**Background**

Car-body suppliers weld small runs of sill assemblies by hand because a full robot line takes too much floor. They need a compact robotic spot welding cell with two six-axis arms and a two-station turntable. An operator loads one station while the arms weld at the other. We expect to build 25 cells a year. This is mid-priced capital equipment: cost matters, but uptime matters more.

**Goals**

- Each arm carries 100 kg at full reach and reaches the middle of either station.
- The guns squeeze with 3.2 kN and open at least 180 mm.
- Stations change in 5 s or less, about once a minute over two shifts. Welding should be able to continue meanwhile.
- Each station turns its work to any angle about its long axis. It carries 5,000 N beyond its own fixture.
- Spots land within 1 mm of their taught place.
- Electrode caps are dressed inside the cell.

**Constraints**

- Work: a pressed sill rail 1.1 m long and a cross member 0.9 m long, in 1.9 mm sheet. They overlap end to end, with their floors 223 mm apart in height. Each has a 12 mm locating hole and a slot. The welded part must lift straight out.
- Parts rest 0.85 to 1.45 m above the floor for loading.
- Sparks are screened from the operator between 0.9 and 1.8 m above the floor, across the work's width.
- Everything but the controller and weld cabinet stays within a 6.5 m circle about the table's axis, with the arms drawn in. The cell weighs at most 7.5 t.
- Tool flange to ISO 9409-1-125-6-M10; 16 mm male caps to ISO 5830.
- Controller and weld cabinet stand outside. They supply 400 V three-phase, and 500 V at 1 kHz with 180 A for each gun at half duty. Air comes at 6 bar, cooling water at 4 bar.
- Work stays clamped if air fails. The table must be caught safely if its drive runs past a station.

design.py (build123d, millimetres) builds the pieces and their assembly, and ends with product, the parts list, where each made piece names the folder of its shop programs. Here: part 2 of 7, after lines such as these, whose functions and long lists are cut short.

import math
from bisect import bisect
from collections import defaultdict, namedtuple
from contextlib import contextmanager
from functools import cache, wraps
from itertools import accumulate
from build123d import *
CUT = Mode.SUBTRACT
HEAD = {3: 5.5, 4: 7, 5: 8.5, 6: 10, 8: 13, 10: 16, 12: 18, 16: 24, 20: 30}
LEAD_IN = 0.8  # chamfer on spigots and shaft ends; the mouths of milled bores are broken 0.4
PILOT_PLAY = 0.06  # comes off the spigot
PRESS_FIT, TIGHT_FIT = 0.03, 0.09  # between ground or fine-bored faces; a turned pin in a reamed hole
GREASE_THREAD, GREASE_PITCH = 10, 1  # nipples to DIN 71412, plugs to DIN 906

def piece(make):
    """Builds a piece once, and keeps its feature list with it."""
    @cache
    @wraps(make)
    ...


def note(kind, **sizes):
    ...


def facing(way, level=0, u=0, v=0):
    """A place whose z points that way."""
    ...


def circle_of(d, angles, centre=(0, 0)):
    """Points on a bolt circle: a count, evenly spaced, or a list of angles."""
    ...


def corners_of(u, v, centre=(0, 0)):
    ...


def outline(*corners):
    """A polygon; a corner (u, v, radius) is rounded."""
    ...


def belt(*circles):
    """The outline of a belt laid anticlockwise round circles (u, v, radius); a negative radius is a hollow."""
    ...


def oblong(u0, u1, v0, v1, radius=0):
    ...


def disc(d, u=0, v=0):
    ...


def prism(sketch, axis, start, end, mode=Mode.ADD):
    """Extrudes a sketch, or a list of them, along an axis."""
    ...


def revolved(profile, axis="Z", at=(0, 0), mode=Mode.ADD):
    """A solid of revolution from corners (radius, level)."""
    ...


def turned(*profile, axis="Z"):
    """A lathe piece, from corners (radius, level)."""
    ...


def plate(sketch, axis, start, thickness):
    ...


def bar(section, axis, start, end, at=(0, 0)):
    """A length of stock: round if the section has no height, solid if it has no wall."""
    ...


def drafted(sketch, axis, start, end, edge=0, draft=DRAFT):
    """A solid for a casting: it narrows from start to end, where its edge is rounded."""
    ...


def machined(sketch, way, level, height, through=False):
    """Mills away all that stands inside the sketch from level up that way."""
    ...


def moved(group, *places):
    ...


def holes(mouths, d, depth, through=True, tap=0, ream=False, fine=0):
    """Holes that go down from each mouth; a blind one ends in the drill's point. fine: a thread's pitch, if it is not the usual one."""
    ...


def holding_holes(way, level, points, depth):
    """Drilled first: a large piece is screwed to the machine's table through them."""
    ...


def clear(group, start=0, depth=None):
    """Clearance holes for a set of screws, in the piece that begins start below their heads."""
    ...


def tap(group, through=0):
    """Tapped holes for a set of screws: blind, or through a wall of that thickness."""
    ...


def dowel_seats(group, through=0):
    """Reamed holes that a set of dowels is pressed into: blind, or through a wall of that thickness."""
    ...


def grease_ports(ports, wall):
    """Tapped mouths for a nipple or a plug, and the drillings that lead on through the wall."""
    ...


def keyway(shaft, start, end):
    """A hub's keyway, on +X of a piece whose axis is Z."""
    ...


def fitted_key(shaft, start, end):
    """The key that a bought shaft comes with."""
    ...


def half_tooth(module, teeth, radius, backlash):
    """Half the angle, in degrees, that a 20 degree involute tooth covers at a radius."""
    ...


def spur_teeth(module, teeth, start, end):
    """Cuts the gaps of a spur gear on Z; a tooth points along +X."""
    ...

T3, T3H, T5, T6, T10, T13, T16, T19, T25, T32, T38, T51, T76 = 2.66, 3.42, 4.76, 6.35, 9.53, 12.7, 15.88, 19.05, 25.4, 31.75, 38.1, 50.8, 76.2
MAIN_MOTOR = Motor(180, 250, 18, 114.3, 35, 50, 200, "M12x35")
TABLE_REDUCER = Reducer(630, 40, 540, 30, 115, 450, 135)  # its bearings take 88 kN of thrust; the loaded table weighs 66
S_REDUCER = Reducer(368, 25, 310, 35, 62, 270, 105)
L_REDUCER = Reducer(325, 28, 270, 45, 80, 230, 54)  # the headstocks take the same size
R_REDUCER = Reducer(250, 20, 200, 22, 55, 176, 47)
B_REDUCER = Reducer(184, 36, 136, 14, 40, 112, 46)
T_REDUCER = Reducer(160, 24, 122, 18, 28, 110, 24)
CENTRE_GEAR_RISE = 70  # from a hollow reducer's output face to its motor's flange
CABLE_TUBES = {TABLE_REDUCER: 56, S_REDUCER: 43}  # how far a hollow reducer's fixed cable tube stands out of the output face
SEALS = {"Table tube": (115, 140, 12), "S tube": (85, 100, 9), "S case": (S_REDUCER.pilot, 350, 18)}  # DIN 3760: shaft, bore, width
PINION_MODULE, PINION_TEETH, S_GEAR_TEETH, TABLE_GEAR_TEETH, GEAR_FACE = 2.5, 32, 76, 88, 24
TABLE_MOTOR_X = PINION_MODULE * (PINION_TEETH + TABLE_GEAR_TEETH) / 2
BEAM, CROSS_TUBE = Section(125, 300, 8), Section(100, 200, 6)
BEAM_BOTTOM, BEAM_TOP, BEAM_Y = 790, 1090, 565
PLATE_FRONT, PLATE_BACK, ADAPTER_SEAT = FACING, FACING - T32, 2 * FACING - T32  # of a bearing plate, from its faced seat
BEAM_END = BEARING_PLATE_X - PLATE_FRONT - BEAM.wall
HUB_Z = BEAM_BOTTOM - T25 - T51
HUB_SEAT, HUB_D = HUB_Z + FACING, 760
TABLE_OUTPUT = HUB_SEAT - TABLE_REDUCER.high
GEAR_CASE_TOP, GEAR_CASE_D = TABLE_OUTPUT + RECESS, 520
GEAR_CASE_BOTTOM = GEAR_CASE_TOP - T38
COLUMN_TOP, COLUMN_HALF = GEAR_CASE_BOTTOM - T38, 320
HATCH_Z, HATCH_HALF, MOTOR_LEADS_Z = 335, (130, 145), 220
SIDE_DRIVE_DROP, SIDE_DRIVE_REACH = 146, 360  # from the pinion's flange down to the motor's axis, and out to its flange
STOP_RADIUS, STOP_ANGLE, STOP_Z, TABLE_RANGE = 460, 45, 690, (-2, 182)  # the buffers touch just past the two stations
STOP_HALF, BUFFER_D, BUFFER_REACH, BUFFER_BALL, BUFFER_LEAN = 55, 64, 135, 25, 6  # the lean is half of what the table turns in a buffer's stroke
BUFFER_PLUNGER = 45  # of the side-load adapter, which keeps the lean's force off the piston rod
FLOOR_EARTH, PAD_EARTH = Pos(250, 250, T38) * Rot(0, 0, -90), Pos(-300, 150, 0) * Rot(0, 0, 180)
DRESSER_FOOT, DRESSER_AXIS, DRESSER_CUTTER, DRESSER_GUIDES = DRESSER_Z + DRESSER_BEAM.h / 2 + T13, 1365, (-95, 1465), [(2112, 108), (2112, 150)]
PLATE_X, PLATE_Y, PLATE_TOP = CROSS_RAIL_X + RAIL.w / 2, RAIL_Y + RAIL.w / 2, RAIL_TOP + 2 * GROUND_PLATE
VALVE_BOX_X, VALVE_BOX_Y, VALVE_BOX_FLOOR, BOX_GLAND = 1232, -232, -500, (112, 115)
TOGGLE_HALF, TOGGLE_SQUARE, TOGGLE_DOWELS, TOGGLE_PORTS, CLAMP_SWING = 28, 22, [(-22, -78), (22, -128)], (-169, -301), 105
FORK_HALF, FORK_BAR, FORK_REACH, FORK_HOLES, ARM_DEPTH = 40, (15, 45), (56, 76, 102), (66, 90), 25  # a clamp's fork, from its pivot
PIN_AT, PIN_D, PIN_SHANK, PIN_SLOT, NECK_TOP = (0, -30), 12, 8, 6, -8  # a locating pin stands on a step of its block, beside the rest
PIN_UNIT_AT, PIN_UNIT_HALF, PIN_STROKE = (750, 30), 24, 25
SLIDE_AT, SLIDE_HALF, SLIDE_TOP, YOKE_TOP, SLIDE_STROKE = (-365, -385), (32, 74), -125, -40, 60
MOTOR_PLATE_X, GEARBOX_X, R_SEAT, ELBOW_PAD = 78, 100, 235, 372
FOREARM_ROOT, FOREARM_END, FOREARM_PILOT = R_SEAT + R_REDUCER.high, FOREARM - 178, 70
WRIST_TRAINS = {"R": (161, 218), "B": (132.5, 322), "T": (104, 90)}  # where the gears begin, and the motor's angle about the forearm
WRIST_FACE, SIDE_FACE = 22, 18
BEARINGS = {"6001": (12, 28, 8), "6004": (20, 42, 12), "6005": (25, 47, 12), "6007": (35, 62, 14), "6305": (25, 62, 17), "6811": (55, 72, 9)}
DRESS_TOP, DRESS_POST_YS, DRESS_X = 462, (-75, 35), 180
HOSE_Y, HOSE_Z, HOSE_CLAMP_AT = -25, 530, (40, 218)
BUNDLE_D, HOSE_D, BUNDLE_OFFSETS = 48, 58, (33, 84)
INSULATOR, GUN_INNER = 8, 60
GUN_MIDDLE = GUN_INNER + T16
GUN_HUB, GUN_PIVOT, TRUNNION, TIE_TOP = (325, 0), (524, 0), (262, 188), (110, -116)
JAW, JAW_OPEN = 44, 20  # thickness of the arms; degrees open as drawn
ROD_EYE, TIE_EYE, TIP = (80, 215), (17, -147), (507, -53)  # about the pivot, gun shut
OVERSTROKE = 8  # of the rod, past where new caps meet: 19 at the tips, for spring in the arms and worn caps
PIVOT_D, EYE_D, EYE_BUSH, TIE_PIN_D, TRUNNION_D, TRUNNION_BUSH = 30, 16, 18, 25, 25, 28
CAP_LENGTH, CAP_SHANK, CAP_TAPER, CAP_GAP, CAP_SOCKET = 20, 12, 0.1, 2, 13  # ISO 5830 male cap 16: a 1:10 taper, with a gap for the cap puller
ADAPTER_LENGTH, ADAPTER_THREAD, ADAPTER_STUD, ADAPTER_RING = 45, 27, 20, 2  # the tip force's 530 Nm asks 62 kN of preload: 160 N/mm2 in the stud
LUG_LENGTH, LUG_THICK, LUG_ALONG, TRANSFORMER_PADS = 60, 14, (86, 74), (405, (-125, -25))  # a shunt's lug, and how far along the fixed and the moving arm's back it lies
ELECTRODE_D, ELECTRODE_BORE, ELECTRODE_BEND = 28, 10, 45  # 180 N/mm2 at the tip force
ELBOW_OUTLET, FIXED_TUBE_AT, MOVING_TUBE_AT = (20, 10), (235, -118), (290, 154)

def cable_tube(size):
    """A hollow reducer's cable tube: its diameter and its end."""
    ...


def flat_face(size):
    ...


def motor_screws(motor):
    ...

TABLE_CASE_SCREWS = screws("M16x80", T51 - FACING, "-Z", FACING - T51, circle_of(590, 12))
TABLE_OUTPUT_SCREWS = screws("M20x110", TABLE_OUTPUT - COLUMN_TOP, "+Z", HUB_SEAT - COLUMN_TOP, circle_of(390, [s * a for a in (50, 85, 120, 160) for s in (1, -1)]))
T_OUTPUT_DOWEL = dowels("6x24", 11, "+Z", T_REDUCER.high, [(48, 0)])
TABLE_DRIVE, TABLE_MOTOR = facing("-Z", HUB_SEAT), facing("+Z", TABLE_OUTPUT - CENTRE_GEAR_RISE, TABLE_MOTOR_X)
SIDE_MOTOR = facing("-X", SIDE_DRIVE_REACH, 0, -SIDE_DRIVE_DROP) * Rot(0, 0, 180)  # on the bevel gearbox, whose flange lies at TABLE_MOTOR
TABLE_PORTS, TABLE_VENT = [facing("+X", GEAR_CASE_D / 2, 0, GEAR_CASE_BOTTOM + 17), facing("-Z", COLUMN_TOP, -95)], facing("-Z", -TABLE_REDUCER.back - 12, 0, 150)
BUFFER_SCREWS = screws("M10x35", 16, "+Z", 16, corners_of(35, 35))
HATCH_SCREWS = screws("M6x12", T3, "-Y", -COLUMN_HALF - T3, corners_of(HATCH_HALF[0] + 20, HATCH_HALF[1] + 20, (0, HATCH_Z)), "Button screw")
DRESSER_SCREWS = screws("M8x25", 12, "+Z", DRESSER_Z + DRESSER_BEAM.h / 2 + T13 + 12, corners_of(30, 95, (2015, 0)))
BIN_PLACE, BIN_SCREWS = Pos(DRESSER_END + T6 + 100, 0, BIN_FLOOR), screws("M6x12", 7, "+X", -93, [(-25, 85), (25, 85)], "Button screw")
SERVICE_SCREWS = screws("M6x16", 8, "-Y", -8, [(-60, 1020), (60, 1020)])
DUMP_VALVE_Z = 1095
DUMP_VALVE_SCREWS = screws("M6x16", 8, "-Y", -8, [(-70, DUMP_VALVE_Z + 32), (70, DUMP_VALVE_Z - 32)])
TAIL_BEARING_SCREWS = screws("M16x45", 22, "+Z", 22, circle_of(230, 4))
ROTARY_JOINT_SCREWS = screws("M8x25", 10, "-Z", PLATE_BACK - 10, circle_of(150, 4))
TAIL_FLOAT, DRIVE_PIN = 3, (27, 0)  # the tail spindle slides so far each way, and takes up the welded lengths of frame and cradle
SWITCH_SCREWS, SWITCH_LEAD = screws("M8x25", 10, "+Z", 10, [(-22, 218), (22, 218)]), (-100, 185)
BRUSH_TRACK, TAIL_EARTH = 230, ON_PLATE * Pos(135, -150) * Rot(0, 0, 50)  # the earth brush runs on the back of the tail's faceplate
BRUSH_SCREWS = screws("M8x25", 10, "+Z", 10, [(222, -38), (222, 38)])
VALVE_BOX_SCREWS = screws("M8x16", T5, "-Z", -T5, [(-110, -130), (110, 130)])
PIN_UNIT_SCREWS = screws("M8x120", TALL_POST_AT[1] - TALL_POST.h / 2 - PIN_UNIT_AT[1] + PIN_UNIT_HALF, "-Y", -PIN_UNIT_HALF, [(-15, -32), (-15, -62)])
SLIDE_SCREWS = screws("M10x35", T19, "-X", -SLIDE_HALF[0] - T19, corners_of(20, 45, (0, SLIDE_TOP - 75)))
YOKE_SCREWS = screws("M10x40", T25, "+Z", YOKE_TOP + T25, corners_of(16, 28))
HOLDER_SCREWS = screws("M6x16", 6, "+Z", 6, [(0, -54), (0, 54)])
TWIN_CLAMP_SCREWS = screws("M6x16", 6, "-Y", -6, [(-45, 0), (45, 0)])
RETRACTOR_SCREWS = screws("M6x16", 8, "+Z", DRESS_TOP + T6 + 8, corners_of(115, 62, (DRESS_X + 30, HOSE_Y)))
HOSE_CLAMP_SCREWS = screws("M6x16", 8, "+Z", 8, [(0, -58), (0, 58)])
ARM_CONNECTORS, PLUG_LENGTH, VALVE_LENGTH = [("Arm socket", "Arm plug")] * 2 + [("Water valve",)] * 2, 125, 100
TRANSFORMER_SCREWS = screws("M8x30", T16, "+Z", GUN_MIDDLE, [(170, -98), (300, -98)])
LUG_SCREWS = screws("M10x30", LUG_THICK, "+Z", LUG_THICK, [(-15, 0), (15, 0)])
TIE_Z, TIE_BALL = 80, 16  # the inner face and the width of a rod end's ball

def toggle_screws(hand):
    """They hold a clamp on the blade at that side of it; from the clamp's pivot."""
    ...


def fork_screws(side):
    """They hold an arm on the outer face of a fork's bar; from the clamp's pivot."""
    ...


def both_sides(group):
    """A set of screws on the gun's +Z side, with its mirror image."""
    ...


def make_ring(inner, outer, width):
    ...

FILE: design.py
@piece
def make_bearing_ring(size, outer):
    bore, outside, width = BEARINGS[size]
    seat, split = (outside if outer else bore) / 2, (bore + 0.32 * (outside - bore)) / 2 + 0.05 * outer
    race = [(split, 0.25 * width), (split - 0.06 * (outside - bore), 0.5 * width), (split, 0.75 * width)]
    with BuildPart() as ring:
        revolved([(seat, 0), (split, 0), *race, (split, width), (seat, width)])
    return ring.part


@piece
def make_o_ring(bore, cord):
    with BuildPart() as ring:
        add(Solid.make_torus((bore + cord) / 2, cord / 2))
    return ring.part


@piece
def make_grommet():
    """It sits in a hole of 25, in a wall of 8 below z = 0."""
    with BuildPart() as grommet:
        revolved([(9, -10), (14, -10), (14, -8), (12.5, -8), (12.5, 0), (15.5, 0), (15.5, 3), (9, 3)])
    return grommet.part


@piece
def make_edge_strip(window, sheet):
    """It lines a window in a sheet that lies from x = 0 to its thickness."""
    u0, u1, v0, v1, radius = window
    grown = lambda by: oblong(u0 - by, u1 + by, v0 - by, v1 + by, radius + by)
    with BuildPart() as strip:
        prism(grown(1.5) - grown(-3), "X", -2, sheet + 2)
        prism(grown(2) - grown(0), "X", 0, sheet, CUT)
    return strip.part


@piece
def make_earth_stud():
    with BuildPart() as stud:
        revolved([(0, -12), (4, -12), (4, 0), (9, 0), (9, 5), (0, 5)])
        prism(outline(*circle_of(15, 6)), "Z", 5, 10)
        prism(oblong(0, 20, -6, 6), "Z", 1.5, 4)
        prism(disc(12, 0, 7), "X", 16, 36)
    note("stud", d=8, length=12)
    return stud.part


@piece
def make_eye_bolt():
    with BuildPart() as bolt:  # DIN 580 M16
        revolved([(0, -27), (8, -27), (8, 0), (17.5, 0), (17.5, 6), (11, 13), (0, 13)])
        add(Plane.YZ * Pos(0, 32) * Solid.make_torus(24.5, 7))
    note("stud", d=16, length=27)
    return bolt.part


def octagon(across):
    return outline(*circle_of(across / math.cos(math.pi / 8), 8))


def motor_zones(motor):
    """Where the winding, the brake and the encoder end."""
    return -0.62 * motor.length, -0.85 * motor.length, -motor.length


@piece
def make_motor_stator(motor):
    winding, half = motor_zones(motor)[0], motor.frame / 2
    with BuildPart() as stator:
        prism(oblong(-half, half, -half, half, 0.16 * motor.frame), "Z", -motor.flange, 0)
        prism(disc(motor.pilot - PILOT_PLAY), "Z", 0, 3)
        prism(octagon(0.97 * motor.frame), "Z", winding, -motor.flange)
        prism([Rot(0, 0, a) * oblong(half - 6, half, s * 0.2 * half - 3, s * 0.2 * half + 3) for a in (0, 90, 180, 270) for s in (1, -1)], "Z", winding + 8, -motor.flange)
        prism(disc(0.5 * motor.frame), "Z", winding + 12, -motor.flange - 8, CUT)
        prism(disc(motor.shaft + 5.1), "Z", winding, 3, CUT)
        clear(motor_screws(motor))
    return stator.part


@piece
def make_motor_rotor(motor):
    winding, brake, back = motor_zones(motor)
    journal, drum, middle = motor.shaft / 2 + 2.5, 0.25 * motor.frame - 0.7, (winding + brake) / 2
    with BuildPart() as rotor:
        revolved([(0, back + 14), (journal / 2, back + 14), (journal / 2, middle - 4), (0.3 * motor.frame, middle - 4), (0.3 * motor.frame, middle + 4), (journal, middle + 4),
                  (journal, winding + 12.1), (drum, winding + 12.1), (drum, -motor.flange - 8.1), (journal, -motor.flange - 8.1), (journal, 5), (motor.shaft / 2, 5),
                  (motor.shaft / 2, motor.stub - LEAD_IN), (motor.shaft / 2 - LEAD_IN, motor.stub), (0, motor.stub)])
        fitted_key(motor.shaft, 10, motor.stub - 3)
    return rotor.part


@piece
def make_motor_brake(motor):
    winding, brake, _ = motor_zones(motor)
    middle = (winding + brake) / 2
    with BuildPart() as housing:
        prism(octagon(0.93 * motor.frame), "Z", brake, winding)
        prism(disc(0.6 * motor.frame + 2), "Z", middle - 4.2, middle + 4.2, CUT)
        prism(disc(motor.shaft + 6), "Z", brake, winding, CUT)
        prism(disc(0.2 * motor.frame, 0, middle), "Y", -0.45 * motor.frame, -0.5 * motor.frame - 14)  # keyed socket for power and brake
    return housing.part


@piece
def make_motor_encoder(motor):
    _, brake, back = motor_zones(motor)
    with BuildPart() as encoder:
        revolved([(0, back), (0.33 * motor.frame, back, 8), (0.36 * motor.frame, brake), (motor.shaft / 2, brake), (motor.shaft / 2, back + 12), (0, back + 12)])
        prism(disc(0.12 * motor.frame, 0, (brake + back) / 2), "Y", -0.3 * motor.frame, -0.36 * motor.frame - 14)  # keyed encoder socket
    return encoder.part


@piece
def make_bevel_box_case():
    """z = 0 is its output flange, which has the sizes of the motor's; the motor's lantern lies along +X."""
    half, axis, end = MAIN_MOTOR.frame / 2, -SIDE_DRIVE_DROP, SIDE_DRIVE_REACH
    with BuildPart() as case:
        prism(oblong(-half, half, -half, half, 28), "Z", -MAIN_MOTOR.flange, 0)
        prism(disc(MAIN_MOTOR.pilot - PILOT_PLAY), "Z", 0, 3)
        prism(octagon(168), "Z", axis - 80, -MAIN_MOTOR.flange)
        prism(disc(110, 0, axis), "X", 0, 160)
        prism(oblong(-half, half, axis - half, axis + half, 12), "X", 160, end)
        revolved([(0, axis - 60), (22.05, axis - 60), (22.05, -70), (40, -70), (40, -40), (20.05, -40), (20.05, 3), (0, 3)], mode=CUT)
        revolved([(0, 0), (20.05, 0), (20.05, 190), (40, 190), (40, 220), (27.05, 220), (27.05, end - 4), (MAIN_MOTOR.pilot / 2, end - 4), (MAIN_MOTOR.pilot / 2, end), (0, end)], "X", (0, axis), CUT)
        clear(motor_screws(MAIN_MOTOR))
        tap(moved(motor_screws(MAIN_MOTOR), SIDE_MOTOR))
    return case.part


@piece
def make_bevel_box_output():
    shaft, stub = MAIN_MOTOR.shaft / 2, MAIN_MOTOR.stub
    with BuildPart() as output:
        revolved([(0, -SIDE_DRIVE_DROP - 59), (22, -SIDE_DRIVE_DROP - 59), (22, -69.9), (39, -69.9), (39, -40.1), (20, -40.1), (20, 5), (shaft, 5), (shaft, stub - LEAD_IN), (shaft - LEAD_IN, stub), (0, stub)])
        fitted_key(MAIN_MOTOR.shaft, 10, stub - 3)
    return output.part


@piece
def make_bevel_box_input():
    """In the motor's frame; it takes the motor's shaft."""
    bore, end = MAIN_MOTOR.shaft / 2, SIDE_DRIVE_REACH
    with BuildPart() as shaft:
        revolved([(bore, 5), (27, 5), (27, end - 219.9), (39, end - 219.9), (39, end - 190.1), (20, end - 190.1), (20, end - 23), (0, end - 23), (0, 52), (bore, 52)])
        keyway(MAIN_MOTOR.shaft, 5, 52)
    return shaft.part


def collar_span(size, play=0):
    """The groove in a wrist reducer's output, which takes the input's thrust."""
    return size.high - 25 + play, size.high - 19 - play


def races(size):
    """A reducer's two main bearings and its seal: outer diameter, width, and where each begins."""
    depth = size.back + flat_face(size)
    return size.out + 0.5 * (size.pilot - size.out), 0.2 * depth, (-size.back + 0.05 * depth, -size.back + 0.62 * depth), -size.back + 0.88 * depth


@piece
def make_reducer_case(size, group):
    front = flat_face(size)
    race, width, starts, seal = races(size)
    with BuildPart() as case:
        revolved([(size.out / 2 + 1, -size.back), (size.pilot / 2 - 1, -size.back), ((size.pilot - PILOT_PLAY) / 2, 1 - size.back), ((size.pilot - PILOT_PLAY) / 2, 0),
                  (size.d / 2, 0), (size.d / 2, size.flange), *[(size.pilot / 2, size.flange), (size.pilot / 2, front)] * (size.flange < front), (size.out / 2 + 1, front)])
        prism(disc(race), "Z", starts[0], starts[1] + width, CUT)
        prism(disc(race), "Z", seal, front, CUT)
        if size == S_REDUCER:  # the swivel body's seal slides on over this chamfer
            revolved([(size.pilot / 2 - LEAD_IN, front), (size.pilot / 2, front), (size.pilot / 2, front - LEAD_IN)], mode=CUT)
        if size in CABLE_TUBES:  # the tube keeps the cables off the centre gear, and a seal runs on it
            (d, end), back = cable_tube(size), -size.back
            revolved([(d / 2 - 6, back - 12, 5), (size.pilot / 2 - 5, back - 12), (size.pilot / 2 - 5, back), (size.out / 2 + 1, back), (size.out / 2 + 1, back - 0.5), (size.bore / 2 + 7, back - 0.5),
                      (size.bore / 2 + 7, back - 6), (d / 2, back - 6), (d / 2, end - LEAD_IN), (d / 2 - LEAD_IN, end), (d / 2 - 6, end, 2)])
        if size == TABLE_REDUCER:
            holes([TABLE_VENT], GREASE_THREAD, 12, tap=GREASE_THREAD, fine=GREASE_PITCH)
        if group.seats[0].position.Z < 0:
            tap(group, size.flange)
        else:
            clear(group)
            if group.grip < size.flange:
                holes([seat * Pos(0, 0, size.flange - group.grip) for seat in group.seats], HEAD[group.d] + 1, size.flange - group.grip)
    return case.part


@piece
def make_reducer_output(size, group, spigot):
    race, width, starts, _ = races(size)
    out, floor = (size.out - PILOT_PLAY) / 2, size.high - 6
    hollow = size in (TABLE_REDUCER, S_REDUCER, R_REDUCER)
    with BuildPart() as output:
        revolved([(0, -size.back), (out, -size.back), (out, starts[0] + width + 0.05), (race / 2 - 0.5, starts[0] + width + 0.05), (race / 2 - 0.5, starts[1] - 0.05),
                  (out, starts[1] - 0.05), (out, size.high - LEAD_IN), (out - LEAD_IN, size.high), (0, size.high)])
        if spigot:
            prism(disc(spigot - PILOT_PLAY), "Z", size.high, size.high + 10)
        prism(disc(size.bore), "Z", -size.back, size.high if hollow else floor, CUT)
        if size == R_REDUCER:
            prism(disc(FOREARM_PILOT), "Z", floor, size.high, CUT)
        if size in (R_REDUCER, B_REDUCER, T_REDUCER):
            prism(disc(size.bore + 10), "Z", *collar_span(size), CUT)
        if size == T_REDUCER:
            dowel_seats(T_OUTPUT_DOWEL)
        tap(group)
    return output.part


def make_reducer_bearing(size):
    race, width, _, _ = races(size)
    return make_ring(size.out, race, width)


def make_reducer_seal(size):
    race, _, _, seal = races(size)
    return make_ring(size.out, race, flat_face(size) - seal)


@piece
def make_input_gear(size, back):
    """It takes the motor's shaft; its teeth are inside the reducer."""
    with BuildPart() as gear:
        revolved([(17.5, 5 - back), (size.bore / 2 - 0.05, 5 - back), (size.bore / 2 - 0.05, 57 - back), (18, 62 - back), (18, size.high - 7), (0, size.high - 7), (0, 52 - back), (17.5, 52 - back)])
        keyway(35, 5 - back, 52 - back)
    return gear.part


@piece
def make_input_shaft(size, bevel, apex):
    """It carries a mitre gear whose apex lies that far behind the reducer's mounting face."""
    tip, shoulder = 0.85 * bevel.module * bevel.teeth / 2 - apex, bevel.end - apex
    with BuildPart() as shaft:
        revolved([(0, tip), (bevel.bore / 2, tip), (bevel.bore / 2, shoulder), (size.bore / 2 - 0.05, shoulder), (size.bore / 2 - 0.05, size.high - 6.1), (0, size.high - 6.1)])
        prism(disc(size.bore + 9), "Z", *collar_span(size, 0.1))
        fitted_key(bevel.bore, tip + 2, shoulder)
    return shaft.part


@piece
def make_input_tube():
    start = WRIST_TRAINS["R"][0] - R_SEAT
    with BuildPart() as tube:
        revolved([(15, start), (22.5, start), (22.5, start + WRIST_FACE), (23.45, start + WRIST_FACE), (23.45, R_REDUCER.high - 10), (15, R_REDUCER.high - 10)])
        prism(disc(R_REDUCER.bore + 9) - disc(30), "Z", *collar_span(R_REDUCER, 0.1))
        fitted_key(45, start, start + WRIST_FACE)
        prism(disc(30), "Z", start, start + WRIST_FACE, CUT)
    return tube.part


@piece
def make_centre_gear(size, teeth):
    low, sleeve, end = size.high + 2, size.bore / 2 - 0.05, -size.back - 0.1
    with BuildPart() as gear:
        revolved([(sleeve - 8, end - 5), (sleeve + 6, end - 5), (sleeve + 6, end), (sleeve, end), (sleeve, low - 1.9), (sleeve + 6, low - 1.9), (sleeve + 6, low), (PINION_MODULE * (teeth / 2 + 1), low), (PINION_MODULE * (teeth / 2 + 1), low + GEAR_FACE), (sleeve - 8, low + GEAR_FACE)])
        spur_teeth(PINION_MODULE, teeth, low, low + GEAR_FACE)
    return gear.part


def set_screw_place(size, radius):
    """In the middle of a mitre gear's hub, square to the keyway."""
    return facing("+Y", radius, 0, round((size.module * (size.teeth / 2 + 1) + size.end) / 2))


@piece
def make_mitre_gear(size):
    """The apex of its cones is the origin; a tooth points along +X."""
    pitch, bore = size.module * size.teeth / 2, size.bore / 2
    cone, spur = pitch * math.sqrt(2), size.teeth * math.sqrt(2)
    toe, root = 1 - size.face / cone, 1.25 * size.module / math.sqrt(2)
    heel = []
    for side, heights in ((1, (-1.6, -0.6, 0.1, 0.95)), (-1, (0.95, 0.1, -0.6, -1.6))):
        for height in heights:
            up = height * size.module
            across = (cone + up) * math.radians(half_tooth(size.module, spur, cone + up, 0.06 * size.module))
            heel.append(Vector(pitch + up / math.sqrt(2), side * across, pitch - up / math.sqrt(2)))
    tooth = Solid.make_loft([Wire.make_polygon([p * f for p in heel]) for f in (toe + 0.01, 0.99)], ruled=True)
    with BuildPart() as gear:
        revolved([(bore, toe * (pitch + root)), (toe * (pitch - root), toe * (pitch + root)), (pitch - root, pitch + root), (pitch - root - 1, pitch + root + 1),
                  (size.hub / 2, pitch + root + 1), (size.hub / 2, size.end), (bore, size.end)])
        add([Rot(0, 0, k * 360 / size.teeth) * tooth for k in range(size.teeth)])
        keyway(size.bore, 0, size.end)
        holes([set_screw_place(size, size.hub / 2)], size.screw, (size.hub - size.bore) / 2 + 1, tap=size.screw)
    return gear.part


@piece
def make_tail_bearing_housing():
    with BuildPart() as housing:
        revolved([(52, 0), (135, 0), (135, 22), (88, 22), (84, 50), (52, 50), (52, 44), (60, 44), (60, 6), (52, 6)])
        clear(TAIL_BEARING_SCREWS)
    return housing.part


@piece
def make_tail_bearing_insert():
    with BuildPart() as insert:
        revolved([(35, 0), (44, 0), (44, 6.1), (59.95, 6.1), (59.95, 43.9), (44, 43.9), (44, 60), (35, 60)])
    return insert.part


@piece
def make_rotary_joint_case():
    with BuildPart() as case:
        revolved([(40, PLATE_BACK), (85, PLATE_BACK), (85, PLATE_BACK - 10), (60, PLATE_BACK - 10), (60, -200), (0, -200), (0, -180), (38, -180), (38, -168), (30, -168), (30, -60), (40, -60)])
        clear(ROTARY_JOINT_SCREWS)
    return case.part


@piece
def make_rotary_joint_rotor():
    spigot, shoulder = 20.5 - PILOT_PLAY / 2, -45 - TAIL_FLOAT
    with BuildPart() as rotor:
        revolved([(13, -179.9), (37.95, -179.9), (37.95, -168.1), (29.95, -168.1), (29.95, shoulder), (spigot, shoulder), (spigot, -13 - TAIL_FLOAT), (13, -13 - TAIL_FLOAT)])
        prism(disc(5.4, *DRIVE_PIN), "Z", shoulder, -35)
    return rotor.part


@piece
def make_position_switch():
    """It lies between the tailstock's plate and the rim of the faceplate."""
    with BuildPart() as switch:
        prism(oblong(-36, 36, 205, 250, 4), "Z", 0, 10)
        prism(oblong(-36, 36, 234, 250), "Z", 10, 28)
        prism(oblong(-62, 62, 234, 276, 5), "Z", 28, 70)
        prism(oblong(-48, 48, 34, 64, 4), "Y", 276, 284)  # its lid
        prism(disc(18, 255, 49), "X", -78, -62)
        clear(SWITCH_SCREWS)
    return switch.part


@piece
def make_earth_brush():
    with BuildPart() as brush:  # holder, spring and brush as one
        prism(oblong(205, 246, -50, 50, 5), "Z", 0, 10)
        prism(oblong(BRUSH_TRACK - 13, BRUSH_TRACK + 15, -25, 25, 3), "Z", 10, L_REDUCER.high - PLATE_FRONT - 8)
        prism(oblong(BRUSH_TRACK - 10, BRUSH_TRACK + 10, -20, 20), "Z", 10, L_REDUCER.high - PLATE_FRONT)
        prism(disc(16, 0, 35), "X", BRUSH_TRACK, BRUSH_TRACK + 33)
        clear(BRUSH_SCREWS)
    return brush.part


@piece
def make_buffer():
    """Its flange lies on z = 0. The rod is drawn run out, as one with the body"""
    with BuildPart() as buffer:
        revolved([(0, -170), (BUFFER_D / 2 - 2, -170), (BUFFER_D / 2, -168), (BUFFER_D / 2, 0), (30, 0), (30, 20), (BUFFER_PLUNGER / 2, 20), (BUFFER_PLUNGER / 2, BUFFER_REACH), (0, BUFFER_REACH)])
        prism(oblong(-45, 45, -45, 45, 8), "Z", 0, BUFFER_SCREWS.grip)
        add(Pos(0, 0, BUFFER_REACH) * Solid.make_sphere(BUFFER_BALL))
        clear(BUFFER_SCREWS)
    return buffer.part


@piece
def make_socket():
    with BuildPart() as socket:
        revolved([(16, -20), (20, -20), (20, 0), (27, 0), (27, 6), (22, 6), (22, 40), (17, 40), (17, 12), (0, 12), (0, -8), (16, -8)])
        prism(oblong(15, 18, -2, 2), "Z", 12, 38)
    note("stud", d=40, length=20)
    return socket.part


@piece
def make_hose_coupling():
    with BuildPart() as coupling:
        revolved([(5, -20), (20, -20), (20, 0), (27, 0), (27, 6), (14, 6), (14, 22), (16, 22), (16, 48), (9, 48), (9, 20), (5, 20)])
    note("stud", d=40, length=20)
    return coupling.part


@piece
def make_arm_socket():
    """With the coupling ring of its plug."""
    with BuildPart() as socket:
        revolved([(16, -20), (20, -20), (20, 0), (27, 0), (27, 6), (22, 6), (22, 16), (27, 16), (29, 19), (29, 47), (27, 50), (0, 50), (0, -8), (16, -8)])
        prism([disc(6, *at) for at in circle_of(61, 10)], "Z", 16, 50, CUT)
    note("stud", d=40, length=20)
    return socket.part


@piece
def make_arm_plug():
    with BuildPart() as plug:
        revolved([(0, 50), (25, 50), (25, 85, 4), (20, 98), (20, PLUG_LENGTH, 3), (0, PLUG_LENGTH)])
        prism(outline(*circle_of(50, 6)), "Z", 102, 116)
    return plug.part


@piece
def make_water_valve():
    """A bulkhead quick coupling with a ball valve and a hose tail."""
    with BuildPart() as valve:
        revolved([(0, -20), (20, -20), (20, 0), (26, 0), (26, 6), (13, 6), (13, 18), (16, 18), (16, 38), (11, 38), (11, 48), (16, 52, 4), (16, 70, 4), (11, 74), (11, 86), (8, 86), (8, VALVE_LENGTH), (0, VALVE_LENGTH)])
        for z in (40, 76):
            prism(outline(*circle_of(30, 6)), "Z", z, z + 8)
        prism(disc(10, 0, 61), "Y", -26, 0)
        prism(oblong(-5, 5, 42, 80, 4), "Y", -36, -26)  # wing handle
        prism(disc(10), "Z", -20, VALVE_LENGTH, CUT)
    note("stud", d=40, length=20)
    return valve.part


@piece
def make_socket_nut():
    with BuildPart() as nut:
        prism(outline(*circle_of(46 / math.cos(math.pi / 6), 6)), "Z", 0, 6)
        holes([Pos(0, 0, 6)], 40, 6, tap=40)
    return nut.part


@piece
def make_dresser():
    """The floating gear head; like the dresser's other parts, in the frame's coordinates, at its right-hand end."""
    axis, (y, z) = (0, DRESSER_AXIS), DRESSER_CUTTER
    with BuildPart() as head:
        add(drafted(belt((y, z, 52), (*axis, 60)), "X", 2092, 2136, 8))
        revolved([(0, 1975), (60, 1975), (60, 1987), (52, 1991), (52, 2030), (46, 2036), (46, 2070), (58, 2076), (58, 2092), (0, 2092)], "X", axis)
        prism([disc(10, *at) for at in circle_of(104, 6, axis)], "X", 2068, 2078)
        revolved([(0, 2078), (28, 2078), (40, 2092), (40, 2136), (28, 2150), (0, 2150)], "X", (y, z))
        prism(outline((y - 72, z - 55, 4), (y - 38, z - 55), (y - 38, z + 48), (y - 72, z + 22, 10)), "X", 2084, 2146)  # chip hood
        prism([oblong(x - 6, x + 6, z - 40, z + 5, 2) for x in (2104, 2126)], "Y", y - 72, y - 62, CUT)
        prism(oblong(2102, 2128, y - 52, y - 26, 4), "Z", 1170, z - 50)  # chip chute
        prism(oblong(2094, 2132, 40, 170, 4), "Z", 1345, 1385)
        prism([disc(16, *at) for at in DRESSER_GUIDES], "Z", 1345, 1385, CUT)
        revolved([(0, 2078), (20, 2078), (6, 2110), (6, 2118), (20, 2150), (0, 2150)], "X", (y, z), CUT)  # the cutter, between the two caps
    return head.part


@piece
def make_dresser_motor():
    axis = (0, DRESSER_AXIS)
    with BuildPart() as motor:
        revolved([(0, 1836), (66, 1836), (74, 1848, 8), (74, 1890), (66, 1890), (66, 1962), (72, 1962), (72, 1975, 4), (0, 1975)], "X", axis)
        prism([Pos(*axis) * Rot(0, 0, a) * oblong(60, 74, -2, 2) for a in range(45, 330, 15)], "X", 1893, 1960)  # cooling fins
        add(drafted(oblong(1872, 1962, DRESSER_AXIS - 42, DRESSER_AXIS + 42, 10), "Y", 50, 100))
        add(drafted(oblong(1869, 1965, DRESSER_AXIS - 45, DRESSER_AXIS + 45, 12), "Y", 100, 112, 5))  # terminal box and its lid
    return motor.part


@piece
def make_dresser_grille():
    with BuildPart() as grille:
        prism(disc(124, 0, DRESSER_AXIS), "X", 1828, 1836)
        prism([disc(d, 0, DRESSER_AXIS) - disc(d - 14, 0, DRESSER_AXIS) for d in (52, 80, 108)], "X", 1828, 1833, CUT)
    return grille.part


@piece
def make_dresser_bracket():
    foot = DRESSER_FOOT
    with BuildPart() as bracket:
        prism(outline((1968, -110, 8), (2062, -110, 8), (2062, 80), (2090, 80), (2090, 200), (1945, 200, 8), (1945, 130), (1968, 110)), "Z", foot, foot + 12)
        prism(outline((85, foot), (200, foot), (290, 1360), (290, 1410), (190, 1410), (175, 1445), (85, 1445)), "X", 2078, 2090)
        prism(outline((1950, foot + 12), (2078, foot + 12), (2078, 1405), (2060, 1405)), "Y", 186, 198)
        for low in (foot, 1425):
            prism(oblong(2088, 2134, 85, 175, 4), "Z", low, low + 20)
        clear(DRESSER_SCREWS)
    return bracket.part


@piece
def make_dresser_guide():
    """A rod with the two springs that the head floats between"""
    coils = lambda low, count: [corner for k in range(count) for corner in ((10, low + 10 * k), (15, low + 10 * k + 5))] + [(10, low + 10 * count)]
    with BuildPart() as guide:
        revolved([(0, DRESSER_FOOT + 20), (10, DRESSER_FOOT + 20), *coils(1265, 8), (8, 1345), (8, 1385), *coils(1385, 4), (0, 1425)])
    return guide.part


@piece
def make_dresser_sensor():
    """A fork light barrier that checks the dressed caps."""
    with BuildPart() as sensor:
        prism(oblong(205, 335, 1410, 1500, 4) - oblong(255, 340, 1438, 1472, 4), "X", 2066, 2102)
        prism(disc(14, 2084, 1480), "Y", 190, 205)
    return sensor.part


@piece
def make_dresser_nozzle():
    """The blow-off valve and its ejector lie along the foot."""
    y, z = -62, DRESSER_FOOT + 30
    with BuildPart() as nozzle:
        prism(oblong(2000, 2030, y - 18, y + 18, 3), "Z", DRESSER_FOOT + 12, z + 20)
        revolved([(0, 1880), (9, 1880), (9, 1905), (16, 1912), (16, 1965), (12, 1968), (12, 2060), (7, 2070), (7, 2100), (0, 2100)], "X", (y, z))
    return nozzle.part


@piece
def make_chip_bin():
    with BuildPart() as box:  # Euro box 300 x 200 x 120
        prism(oblong(-96, 96, -146, 146, 6), "Z", 0, 120)
        for low in (0, 100, 115):
            prism(oblong(-100, 100, -150, 150, 8), "Z", low, low + 5)
        prism([oblong(x - 2, x + 2, -150, 150) for x in (-70, -50, 50, 70)] + [oblong(-100, 100, y - 2, y + 2) for y in (-120, -40, 40, 120)], "Z", 5, 100)
        prism(oblong(-100, -90, -40, 40), "Z", 70, 100)
        prism(oblong(-93, 93, -143, 143, 4), "Z", 3, 120, CUT)
        clear(BIN_SCREWS)
    return box.part


SERVICE_AXIS, SERVICE_MODULES = (-42, 968), (-48, 0, 48)  # pressure switch, regulator with filter, shut-off valve


@piece
def make_service_unit():
    y, z = SERVICE_AXIS
    with BuildPart() as service:
        prism(oblong(-80, 80, 925, 1040, 6), "Y", -8, 0)
        for x in SERVICE_MODULES:
            add(drafted(oblong(x - 22, x + 22, z - 33, z + 33, 7), "Y", -8, -75, 4))
        prism(disc(34, y, z), "X", -70, 70)
        revolved([(0, z + 30), (19, z + 30), (19, z + 44), (14, z + 48), (17, z + 52), (16, z + 76, 4), (0, z + 76)], at=(0, y))  # the regulator's knob
        prism(disc(30, SERVICE_MODULES[2], z), "Y", -84, -75)
        prism(oblong(SERVICE_MODULES[2] - 5, SERVICE_MODULES[2] + 5, z - 22, z + 22, 3), "Y", -100, -84)  # the valve's handle
        clear(SERVICE_SCREWS)
    return service.part


@piece
def make_filter_bowl():
    y, z = SERVICE_AXIS
    with BuildPart() as bowl:
        revolved([(0, z - 140), (5, z - 140), (5, z - 124), (18, z - 120, 10), (20, z - 50), (22, z - 50), (22, z - 30), (0, z - 30)], at=(0, y))
        add(make_service_unit(), mode=CUT)
    return bowl.part


@piece
def make_service_gauge():
    with BuildPart() as gauge:
        revolved([(0, -75), (8, -75), (8, -80), (21, -80), (21, -98), (18, -98), (18, -95), (0, -95)], "Y", (0, SERVICE_AXIS[1]))
    return gauge.part


@piece
def make_pressure_switch():
    x, z = SERVICE_MODULES[0], SERVICE_AXIS[1]
    with BuildPart() as switch:
        prism(oblong(x - 15, x + 15, z - 18, z + 18, 3), "Y", -108, -75)
        prism(disc(14, x, -95), "Z", z - 45, z - 18)
    return switch.part


@piece
def make_dump_valve():
    with BuildPart() as valve:
        prism(oblong(-80, 80, DUMP_VALVE_Z - 42, DUMP_VALVE_Z + 42, 6), "Y", -8, 0)
        prism(oblong(-58, 58, DUMP_VALVE_Z - 36, DUMP_VALVE_Z + 36, 5), "Y", -70, -8)
        prism([oblong(x - 15, x + 15, DUMP_VALVE_Z + 2, DUMP_VALVE_Z + 32, 3) for x in (-30, 30)], "Y", -100, -70)  # a coil for each channel
        prism(disc(30, 0, DUMP_VALVE_Z - 18), "Y", -125, -70)  # silencer
        clear(DUMP_VALVE_SCREWS)
    return valve.part


@piece
def make_valve_box():
    with BuildPart() as box:
        prism(oblong(-152, 152, -243, 243, 5), "Z", 0, 155)
        prism(oblong(-150.5, 150.5, -241.5, 241.5, 4), "Z", 1.5, 155, CUT)
        prism([disc(24, s.position.X, s.position.Y) for s in VALVE_BOX_SCREWS.seats], "Z", 1.5, 16)
        prism([disc(58, x, BOX_GLAND[1]) for x in (-BOX_GLAND[0], BOX_GLAND[0])], "Y", 243, 255)  # multi-cable glands
        prism([disc(46, x, BOX_GLAND[1]) for x in (-BOX_GLAND[0], BOX_GLAND[0])], "Y", 240, 255, CUT)
        tap(VALVE_BOX_SCREWS, 16)
    return box.part


@piece
def make_valve_box_lid():
    with BuildPart() as lid:
        prism(oblong(-155, 155, -246, 246, 6), "Z", 155, 175)
        prism(oblong(-150.5, 150.5, -241.5, 241.5, 4), "Z", 155, 173.5, CUT)
    return lid.part


@piece
def make_valve_box_lock():
    with BuildPart() as lock:
        prism(oblong(97, 137, -16, 16, 3), "Z", 175, 180)
        prism(disc(18, 117), "Z", 177, 180, CUT)
    return lock.part


@piece
def make_valve_terminal():
    with BuildPart() as terminal:
        prism(oblong(-65, 65, -170, 170, 3), "Z", 1.5, 40)
        prism([oblong(-55, 55, y - 9, y + 9) for y in range(-150, 51, 25)] + [oblong(-60, 60, 80, 165, 4)], "Z", 40, 95)
    return terminal.part


def toggle_barrel(inset):
    half = TOGGLE_HALF - 2 - inset
    return oblong(-half, half, inset - 33, 71 - inset, 18 - inset)


@piece
def make_toggle_head(hand):
    """Head, tie rods and end cap. The pivot is the X axis; the dowels stand on the side of the blade that carries the clamp."""
    half = TOGGLE_HALF
    with BuildPart() as head:
        prism(outline((-34, -160), (72, -160), (72, -30, 10), (30, 40, 12), (-34, 40, 22)), "X", -half, half)
        prism([oblong(s * half - 1.5, s * half + 1.5, z - 3, z + 3) for s in (1, -1) for z in (-48, -100, -150)], "Y", -34, 72, CUT)  # between the mounting lands
        for z in TOGGLE_PORTS:
            prism(oblong(-half, half, -38, 76, 4), "Z", z - 11, z + 11)
            prism(toggle_barrel(6.02), "Z", *((z - 16, z) if z == TOGGLE_PORTS[0] else (z, z + 16)))  # the barrel sits on these spigots
            prism(disc(15, 0, z), "Y", 76, 98)
        prism([disc(8, *at) for at in corners_of(half - 5, 52, (0, 19))], "Z", *TOGGLE_PORTS[::-1])
        prism(oblong(-7, 7, 66, 72), "Z", -100, -45, CUT)
        prism(oblong(-17, 17, 72, 90, 3), "Z", -145, -105)  # switch cartridge
        prism(disc(26.1), "X", -half, half, CUT)
        prism(disc(36), "X", -12, 12, CUT)
        prism([disc(9.98, *at) for at in TOGGLE_DOWELS], "X", hand * half, hand * (half + 14))
        for side in (1, -1):
            tap(toggle_screws(side))
    return head.part


@piece
def make_toggle_cylinder():
    """A flat barrel, whose oval piston has the area of a round one of 67."""
    with BuildPart() as cylinder:
        prism(toggle_barrel(0) - toggle_barrel(6), "Z", TOGGLE_PORTS[1] + 11, TOGGLE_PORTS[0] - 11)
    return cylinder.part


@piece
def make_toggle_shaft(side):
    """The shaft comes with its fork, whose bar points along -Y, above or below the pivot."""
    (near, bridge, end), (low, high), cheek = FORK_REACH, sorted(side * z for z in FORK_BAR), TOGGLE_HALF + 0.5
    half = TOGGLE_SQUARE / 2
    with BuildPart() as shaft:
        prism(disc(26), "X", -cheek, cheek)
        prism(disc(35), "X", -11.9, 11.9)
        for s in (1, -1):
            prism(belt((0, 0, 24), (4 - bridge, high - 4, 4), (4 - bridge, low + 4, 4)), "X", s * cheek, s * FORK_HALF)
            prism(oblong(-half, half, -half, half, 2), "X", s * FORK_HALF, s * (FORK_HALF + 2))
        prism(oblong(-bridge, -near, low, high, 4), "X", -FORK_HALF, FORK_HALF)
        prism(oblong(-end, -near, low, high), "X", -T25 / 2, T25 / 2)
        tap(fork_screws(side), high - low)
    return shaft.part


@piece
def make_pin_unit_head():
    """Head, tie rods and end cap; the work lies on z = 0."""
    half = PIN_UNIT_HALF
    with BuildPart() as head:
        for low, high in ((-78, -16), (-200, -178)):
            prism(oblong(-half, half, -half, half, 4), "Z", low, high)
            prism(disc(12, 0, low + 11), "X", half, half + 12)
        prism([disc(6, *at) for at in corners_of(half - 5, half - 5)], "Z", -178, -78)
        for z in (-178, -82):
            prism(disc(39.96), "Z", z, z + 4)  # the barrel sits on these spigots
        prism(disc(14.05), "Z", -30, -16, CUT)
        prism(disc(18.1), "Z", -45 - PIN_STROKE, -30, CUT)
        clear(PIN_UNIT_SCREWS, depth=2 * half)
    return head.part


@piece
def make_pin_unit_barrel():
    with BuildPart() as barrel:
        prism(disc(45) - disc(40), "Z", -178, -78)
    return barrel.part

@piece
def make_pin_unit_rod():
    pin = (PIN_D - PILOT_PLAY) / 2
    with BuildPart() as rod:
        revolved([(0, -45), (9, -45), (9, -30), (7, -30), (7, -1), (pin, -1), (pin, 8, 8), (2, 16), (0, 16)])
    return rod.part


SLIDE_GUIDES, SLIDE_PISTON, SLIDE_PORTS = [(0, -52), (0, 52)], (SLIDE_TOP - 60, SLIDE_TOP - 35), (SLIDE_TOP - 22, SLIDE_TOP - 140)


@piece
def make_slide_body():
    (u, v), bottom = SLIDE_HALF, PLATE_TOP + T19 + 3
    with BuildPart() as body:
        prism(oblong(-u, u, -v, v, 5), "Z", bottom, SLIDE_TOP)
        prism([oblong(x - 3, x + 3, -v, 6 - v) for x in (-16, 0)] + [oblong(u - 5, u, y - 4, y + 4) for y in (-35, 35)], "Z", bottom, SLIDE_TOP, CUT)  # switch slots
        prism([disc(14, 17, z) for z in SLIDE_PORTS], "Y", -v - 14, -v)
        prism([disc(20.05, *at) for at in SLIDE_GUIDES], "Z", bottom, SLIDE_TOP, CUT)
        prism(disc(16.1), "Z", SLIDE_PISTON[1], SLIDE_TOP, CUT)
        prism(disc(40.1), "Z", SLIDE_PISTON[0] - SLIDE_STROKE, SLIDE_PISTON[1], CUT)
        tap(SLIDE_SCREWS)
    return body.part


@piece
def make_slide_yoke():
    """With its guide rods and its piston, run out."""
    with BuildPart() as yoke:
        prism(oblong(2 - SLIDE_HALF[0], SLIDE_HALF[0] - 2, 2 - SLIDE_HALF[1], SLIDE_HALF[1] - 2, 5), "Z", YOKE_TOP - 18, YOKE_TOP)
        prism([disc(20, *at) for at in SLIDE_GUIDES], "Z", SLIDE_TOP - 105, YOKE_TOP - 18)
        prism(disc(16), "Z", SLIDE_PISTON[1], YOKE_TOP - 18)
        prism(disc(40), "Z", *SLIDE_PISTON)
        tap(YOKE_SCREWS, 18)
    return yoke.part


CONDUIT_D, CONDUIT_HIGH = 45, 80


@piece
def make_conduit_holder():
    """It stands on z = 0; the conduit runs along X."""
    with BuildPart() as holder:
        prism(oblong(-16, 16, -64, 64, 6), "Z", 0, HOLDER_SCREWS.grip)
        prism(oblong(-14, 14, -24, 24, 5), "Z", 0, CONDUIT_HIGH - 30)
        revolved([(CONDUIT_D / 2 + 0.5, -24), (36, -24), (44, -14, 6), (44, 14, 6), (36, 24), (CONDUIT_D / 2 + 0.5, 24)], "X", (0, CONDUIT_HIGH))
        clear(HOLDER_SCREWS)
    return holder.part


@piece
def make_twin_clamp():
    """It stands on y = 0 and holds two bundles that run along Z."""
    with BuildPart() as clamp:
        prism(oblong(-56, 56, -22, 22, 5), "Y", -6, 0)
        prism(belt((0, -BUNDLE_OFFSETS[1], 30), (24, -9, 8), (-24, -9, 8)), "Z", -22, 22)
        prism([disc(BUNDLE_D + 2, 0, -offset) for offset in BUNDLE_OFFSETS], "Z", -22, 22, CUT)
        clear(TWIN_CLAMP_SCREWS)
    return clamp.part


@piece
def make_retractor():
    foot = DRESS_TOP + T6
    with BuildPart() as tube:
        prism([oblong(x - 15, x + 15, HOSE_Y - 74, HOSE_Y + 74, 8) for x in (DRESS_X - 85, DRESS_X + 145)], "Z", foot, foot + 8)
        prism(oblong(DRESS_X - 90, DRESS_X + 150, HOSE_Y - 25, HOSE_Y + 25), "Z", foot + 8, HOSE_Z - 35)
        revolved([(0, 60), (44, 60), (52, 68), (52, 110), (46, 114), (46, 455), (53, 460), (53, 505), (44, 520), (0, 520)], "X", (HOSE_Y, HOSE_Z))
        for x in (DRESS_X - 50, DRESS_X + 120):  # clamping bands, with their screw lugs
            prism([disc(102, HOSE_Y, HOSE_Z), oblong(HOSE_Y - 62, HOSE_Y + 62, HOSE_Z - 9, HOSE_Z + 9, 3)], "X", x - 10, x + 10)
        prism(oblong(HOSE_Y - 50, HOSE_Y + 50, HOSE_Z - 2, HOSE_Z + 2), "X", 110, 460)  # the seam of its two shells
        prism(disc(HOSE_D + 6, HOSE_Y, HOSE_Z), "X", 60, 520, CUT)
        clear(RETRACTOR_SCREWS)
    return tube.part


@piece
def make_hose_clamp():
    """It stands on z = 0; the hose runs along X."""
    with BuildPart() as clamp:
        prism(oblong(-18, 18, -70, 70, 5), "Z", 0, 8)
        prism(belt((0, 60, 50), (-30, 10, 6), (30, 10, 6)), "X", -16, 16)
        prism(disc(78, 0, 60), "X", -16, 16, CUT)
        clear(HOSE_CLAMP_SCREWS)
    return clamp.part


@piece
def make_hose_sleeve():
    with BuildPart() as sleeve:
        revolved([(31, 30), (43, 30), (43, 16), (39, 16), (39, -16), (40, -16), (38, -50), (47, -62), (47, -68), (36, -68), (31, -50)], "X", (0, 60))
    return sleeve.part


@piece
def make_pillar(d, across, length):
    """A hexagon spacer with a stud below and a thread above."""
    with BuildPart() as pillar:
        prism(outline(*circle_of(across / math.cos(math.pi / 6), 6)), "Z", 0, length)
        prism(disc(d), "Z", -2 * d, 0)
        holes([Pos(0, 0, length)], d, 2 * d + 1, tap=d)
    note("stud", d=d, length=2 * d)
    return pillar.part


@piece
def make_shunt_lug():
    """It lies on z = 0; the shunt leaves toward +X."""
    with BuildPart() as lug:
        prism(oblong(-LUG_LENGTH / 2, LUG_LENGTH / 2, -JAW / 2, JAW / 2, 2), "Z", 0, LUG_THICK)
        clear(LUG_SCREWS)
    return lug.part


TRANSFORMER_LUGS = [facing("+X", TRANSFORMER_PADS[0], y) * Rot(0, 0, a) for y, a in zip(TRANSFORMER_PADS[1], (180, 0))]


@piece
def make_transformer():
    with BuildPart() as transformer:
        prism(oblong(90, 340, -178, 25, 10), "Z", -GUN_INNER, GUN_INNER)
        prism(oblong(55, 90, -150, -50, 6), "Z", -45, 45)  # primary terminal box
        prism(oblong(340, 385, -160, 10, 4), "Z", -48, 48)  # rectifier
        prism([oblong(385, TRANSFORMER_PADS[0], y - LUG_LENGTH / 2, y + LUG_LENGTH / 2) for y in TRANSFORMER_PADS[1]], "Z", -35, 35)
        tap(moved(LUG_SCREWS, *TRANSFORMER_LUGS))
        tap(both_sides(TRANSFORMER_SCREWS))
    return transformer.part


@piece
def make_manifold():
    with BuildPart() as manifold:
        prism(oblong(110, 230, -200, -178, 3), "Z", -50, 50)
        prism([disc(16, -190, z) for z in (-33, -11, 11, 33)], "X", 85, 255)
    return manifold.part


def rod_length(angle):
    """From the actuator's trunnion to the rod's eye, with the gun that far open."""
    return (rod_eye(angle) - Vector(*TRUNNION)).length


def rod_eye(angle):
    return Vector(*GUN_PIVOT) + Vector(*ROD_EYE).rotate(Axis.Z, angle)


STROKE = (rod_length(JAW_OPEN + 5) - rod_length(JAW_OPEN), rod_length(0) - rod_length(JAW_OPEN))
NUT_SPAN = (-60, 10)  # the roller screw's nut, as drawn


@piece
def make_actuator_body():
    """The trunnion is the Z axis; the rod points along +X."""
    with BuildPart() as body:
        prism(oblong(-50, 50, -48, 48, 8), "X", -135, 150)
        prism([oblong(48, 53, z - 2, z + 2) for z in range(-32, 33, 8)], "X", -130, 135)
        prism(oblong(-120, 110, -35, 30, 5), "Z", 0.5 - GUN_INNER, GUN_INNER - 0.5)
        prism(disc(TRUNNION_D - 0.05), "Z", -GUN_MIDDLE - 4, GUN_MIDDLE + 4)
        prism(disc(50.1), "X", NUT_SPAN[0] + STROKE[0], NUT_SPAN[1] + STROKE[1] + OVERSTROKE, CUT)
        prism(disc(25.1), "X", 0, 150, CUT)
    return body.part


@piece
def make_actuator_cap():
    with BuildPart() as cap:
        prism(oblong(-53, 53, -52, 52, 6), "X", -205, -135)
    return cap.part


@piece
def make_actuator_rod():
    eye = rod_length(JAW_OPEN)
    with BuildPart() as rod:
        revolved([(0, NUT_SPAN[0]), (25, NUT_SPAN[0]), (25, NUT_SPAN[1]), (12.5, NUT_SPAN[1]), (12.5, eye - 55), (0, eye - 55)], "X")
        prism(belt((eye, 0, 20), (eye - 56, 14, 4), (eye - 56, -14, 4)), "Z", -JAW / 2 - 13, JAW / 2 + 13)
        prism(oblong(eye - 44, eye + 21, -21, 21), "Z", -JAW / 2 - 1.3, JAW / 2 + 1.3, CUT)
        prism(disc(EYE_D, eye), "Z", -JAW, JAW, CUT)
    return rod.part


def tie_length():
    return math.dist(TIE_TOP, (GUN_PIVOT[0] + TIE_EYE[0], GUN_PIVOT[1] + TIE_EYE[1]))


@piece
def make_tie_rod():
    length, middle = tie_length(), TIE_BALL / 2
    end = [(0, 12), (5.5, 12), (5.5, 17), (8.75, 22), (8.75, 43), (11, 43), (11, 50), (8, 50)]
    with BuildPart() as rod:  # rod ends to DIN ISO 12240-4, series K, M12
        revolved([*end, *[(r, length - x) for r, x in end[::-1]]], "X", (0, middle))
        prism([disc(32), disc(32, length)], "Z", middle - 6, middle + 6)
        prism([disc(18), disc(18, length)], "Z", 0, TIE_BALL)
        prism([disc(12.1), disc(12.1, length)], "Z", 0, TIE_BALL, CUT)
    return rod.part


@piece
def make_electrode_adapter():
    stud, thread, bore, groove = ADAPTER_STUD, ADAPTER_THREAD / 2, ELECTRODE_BORE / 2, 0.78 * ADAPTER_RING
    with BuildPart() as adapter:  # body, collet and nut as one
        revolved([(bore, -stud), (thread, -stud), (thread, groove), (thread + 1.4 * ADAPTER_RING, groove), (thread + 1.4 * ADAPTER_RING, 0), (22, 0), (22, 8), (bore, 8)])
        prism(outline(*circle_of(52, 12)) - disc(ELECTRODE_BORE), "Z", 8, ADAPTER_LENGTH)
        prism(disc(ELECTRODE_D), "Z", 15, ADAPTER_LENGTH, CUT)
    note("stud", d=ADAPTER_THREAD, length=stud)
    return adapter.part


@piece
def make_electrode_cap():
    """z = 0 is the mouth of its socket."""
    shank, tip = lambda z: (CAP_SHANK + PRESS_FIT + CAP_TAPER * z) / 2, CAP_GAP + CAP_LENGTH
    with BuildPart() as cap:
        revolved([(0, 11), (4, 9), (4, -10), (shank(-10), -10), (shank(CAP_GAP), CAP_GAP), (8, CAP_GAP), (8, tip - 6), (3, tip), (0, tip)])
    return cap.part


@piece
def make_water_elbow():
    """Its outlet points along +X."""
    with BuildPart() as elbow:
        prism(disc(10), "Z", -10, 0)
        prism(outline(*circle_of(16, 6)), "Z", 0, 4)
        prism(disc(12), "Z", 4, ELBOW_OUTLET[1] + 6)
        prism(disc(11, 0, ELBOW_OUTLET[1]), "X", 0, ELBOW_OUTLET[0])
        prism(disc(5), "Z", -10, ELBOW_OUTLET[1] + 3, CUT)
        prism(disc(4.8, 0, ELBOW_OUTLET[1]), "X", 0, ELBOW_OUTLET[0], CUT)
    note("stud", d=10, length=10)
    return elbow.part


@piece
def make_flanged_bush(inner, outer, length, flange, thickness):
    """Its flange lies on z = 0, its barrel points down."""
    with BuildPart() as bush:
        revolved([(inner / 2, -length), (outer / 2, -length), (outer / 2, 0), (flange / 2, 0), (flange / 2, thickness), (inner / 2, thickness)])
    return bush.part


# ---------------------------------------------------------------- pedestal
@piece
def make_floor_plate():
    with BuildPart() as part:
        plate(oblong(-550, 550, -450, 450, 40) - disc(540), "Z", 0, T38)
        holes([Pos(*p, T38) for p in corners_of(490, 390)], 25, T38)  # M24 floor anchors
        holes([FLOOR_EARTH], 8, 15, False, tap=8)
    return part.part


def hatch_outline(lap, radius):
    u, v = (half + lap for half in HATCH_HALF)
    return oblong(-u, u, HATCH_Z - v, HATCH_Z + v, radius)


@piece
def make_column_side():
    with BuildPart() as part:
        plate(oblong(-COLUMN_HALF, COLUMN_HALF - T16, T38, COLUMN_TOP) - hatch_outline(0, 30), "Y", -COLUMN_HALF, T16)
        tap(HATCH_SCREWS, T16)
    return part.part


@piece
def make_column_rib():
    with BuildPart() as part:
        plate(outline((COLUMN_HALF, T38), (520, T38), (520, T38 + 30), (COLUMN_HALF + 30, 440), (COLUMN_HALF, 440)), "Y", -T16 / 2, T16)
    return part.part


SOCKETS = [(x, HATCH_Z + z) for z in (45, -45) for x in (-80, 0, 80)]
MEDIA_SIDE, POWER_SIDE, DRIVE_SIDE = 90, 180, 270
CONNECTORS = {POWER_SIDE: ["Supply socket"] * 6, MEDIA_SIDE: ["Hose coupling"] * 5 + ["Supply socket"]}


@piece
def make_hatch(passes=None):
    """Plain, or with openings for "sockets" or for the "drive"."""
    half, axis = MAIN_MOTOR.frame / 2 + 2, TABLE_MOTOR.position.Z - SIDE_DRIVE_DROP
    openings = {"sockets": [disc(40.5, *at) for at in SOCKETS], "drive": [oblong(-half, half, axis - half, axis + half, 12), disc(40, 0, MOTOR_LEADS_Z)]}
    with BuildPart() as part:
        plate(hatch_outline(38, 10) - openings[passes] if passes else hatch_outline(38, 10), "Y", -COLUMN_HALF - T3, T3)
        clear(HATCH_SCREWS)
    return part.part


@piece
def make_column_top():
    (tube, seal, width), motor = SEALS["Table tube"], TABLE_MOTOR.position.Z
    with BuildPart() as part:
        plate(oblong(-395, 395, -395, 395, 20) - [disc(tube + 5), disc(round(MAIN_MOTOR.pilot) - 8, TABLE_MOTOR_X)], "Z", COLUMN_TOP, T38)
        machined(disc(seal), "+Z", GEAR_CASE_BOTTOM - width, width + 1)
        machined(disc(MAIN_MOTOR.pilot, TABLE_MOTOR_X), "+Z", COLUMN_TOP, T38, through=True)
        machined(disc(236, TABLE_MOTOR_X), "-Z", motor, 5)
        clear(moved(TABLE_OUTPUT_SCREWS, TABLE_DRIVE), depth=T38)
        tap(moved(motor_screws(MAIN_MOTOR), TABLE_MOTOR))
        grease_ports(TABLE_PORTS[1:], T38)
        holding_holes("+Z", GEAR_CASE_BOTTOM, circle_of(580, (0, 90, 180, 270)), T38)
    return part.part


@piece
def make_gear_case():
    pinion = PINION_MODULE * (PINION_TEETH + 2) + 8
    cavity = disc(PINION_MODULE * (TABLE_GEAR_TEETH + 2) + 8) + disc(pinion, TABLE_MOTOR_X)
    with BuildPart() as part:  # its pilot is cut with the column top's bores, and so sets the centres of the gear pair
        plate(disc(GEAR_CASE_D) - cavity, "Z", GEAR_CASE_BOTTOM, T38)
        machined(disc(TABLE_REDUCER.out), "+Z", TABLE_OUTPUT, 5)
        clear(moved(TABLE_OUTPUT_SCREWS, TABLE_DRIVE), T38)
        grease_ports(TABLE_PORTS[:1], GEAR_CASE_D / 2 - TABLE_MOTOR_X - pinion / 2 + 1)
        holding_holes("+Z", GEAR_CASE_TOP, circle_of(486, 4), T38)
    return part.part


@piece
def make_stop_post():
    with BuildPart() as part:
        plate(oblong(-STOP_HALF, STOP_HALF, GEAR_CASE_BOTTOM, STOP_Z + 35), "Y", -T76 / 2, T76)
    return part.part


STOP_POST, BUFFER_PLACE = Rot(0, 0, STOP_ANGLE) * Pos(STOP_RADIUS, 0, 0), facing("-Y", 0, 0, STOP_Z)


def dog_place(end, side):
    """On the table: at that end of the range, the dog's buffer touches that side of the post."""
    return Rot(0, 0, -end) * STOP_POST * Pos(0, side * (T76 / 2 + BUFFER_BALL)) * Rot(0, 0, 90 - 90 * side + side * BUFFER_LEAN) * Pos(0, BUFFER_REACH)


@piece
def make_stop_dog():
    with BuildPart() as part:
        plate(oblong(-STOP_HALF, STOP_HALF, STOP_Z - STOP_HALF, BEAM_BOTTOM - T25) - disc(BUFFER_D + 4, 0, STOP_Z), "Y", 0, T51)
        tap(moved(BUFFER_SCREWS, BUFFER_PLACE))
    return part.part


@piece
def make_gear_with_hub(module, teeth, bore, hub, start, rim, end):
    """A keyed spur gear: its hub runs from start to rim, its teeth from rim to end."""
    tip = module * (teeth / 2 + 1)
    back = [(hub / 2, start), (hub / 2, rim), (tip, rim)] if rim > start else [(tip, start)]
    with BuildPart() as part:
        turned((bore / 2 + 0.5, start), *back, (tip, end), (bore / 2 + 0.5, end), (bore / 2, end - 0.5), (bore / 2, start + 0.5))
        spur_teeth(module, teeth, rim, end)
        keyway(round(bore), start, end)
    return part.part


def make_main_pinion():
    return make_gear_with_hub(PINION_MODULE, PINION_TEETH, MAIN_MOTOR.shaft - PRESS_FIT, 56, 5, CENTRE_GEAR_RISE - 2 - GEAR_FACE, CENTRE_GEAR_RISE - 2)


# ---------------------------------------------------------------- H-frame
# Pedestal, frame and cradle are stress-relieved; then their seats are faced and bored in line on a floor borer.
# The shop has none so large, so each seat's program is written for its own plate
@piece
def make_hub_plate():
    with BuildPart() as part:
        plate(disc(HUB_D) - disc(TABLE_REDUCER.pilot - 8), "Z", HUB_Z, T51)
        machined(disc(TABLE_REDUCER.d + 4), "-Z", HUB_SEAT, 5)
        machined(disc(TABLE_REDUCER.pilot), "-Z", HUB_Z + T51, T51, through=True)
        clear(moved(TABLE_CASE_SCREWS, TABLE_DRIVE))
        holding_holes("+Z", HUB_Z + T51, circle_of(700, 4), T51)
    return part.part


@piece
def make_table_plate():
    edge = BEAM_Y + BEAM.w / 2 - 18
    with BuildPart() as part:
        plate(oblong(-905, 905, -edge, edge, 20) - disc(630) - oblong(570, 830, -440, 440, 60) - oblong(-830, -570, -440, 440, 60), "Z", BEAM_BOTTOM - T25, T25)
    return part.part


@piece
def make_long_beam():
    with BuildPart() as part:
        bar(BEAM, "X", -BEAM_END, BEAM_END, (0, BEAM_TOP - BEAM.h / 2))
    return part.part


OUTRIGGER_EYES = [Pos(-25, y, BEAM_TOP) for y in (-1235, 1235)]  # they lift the bare frame
TAIL_PORTS, HEAD_PORTS = (-330, -375, -420), (330, 375)
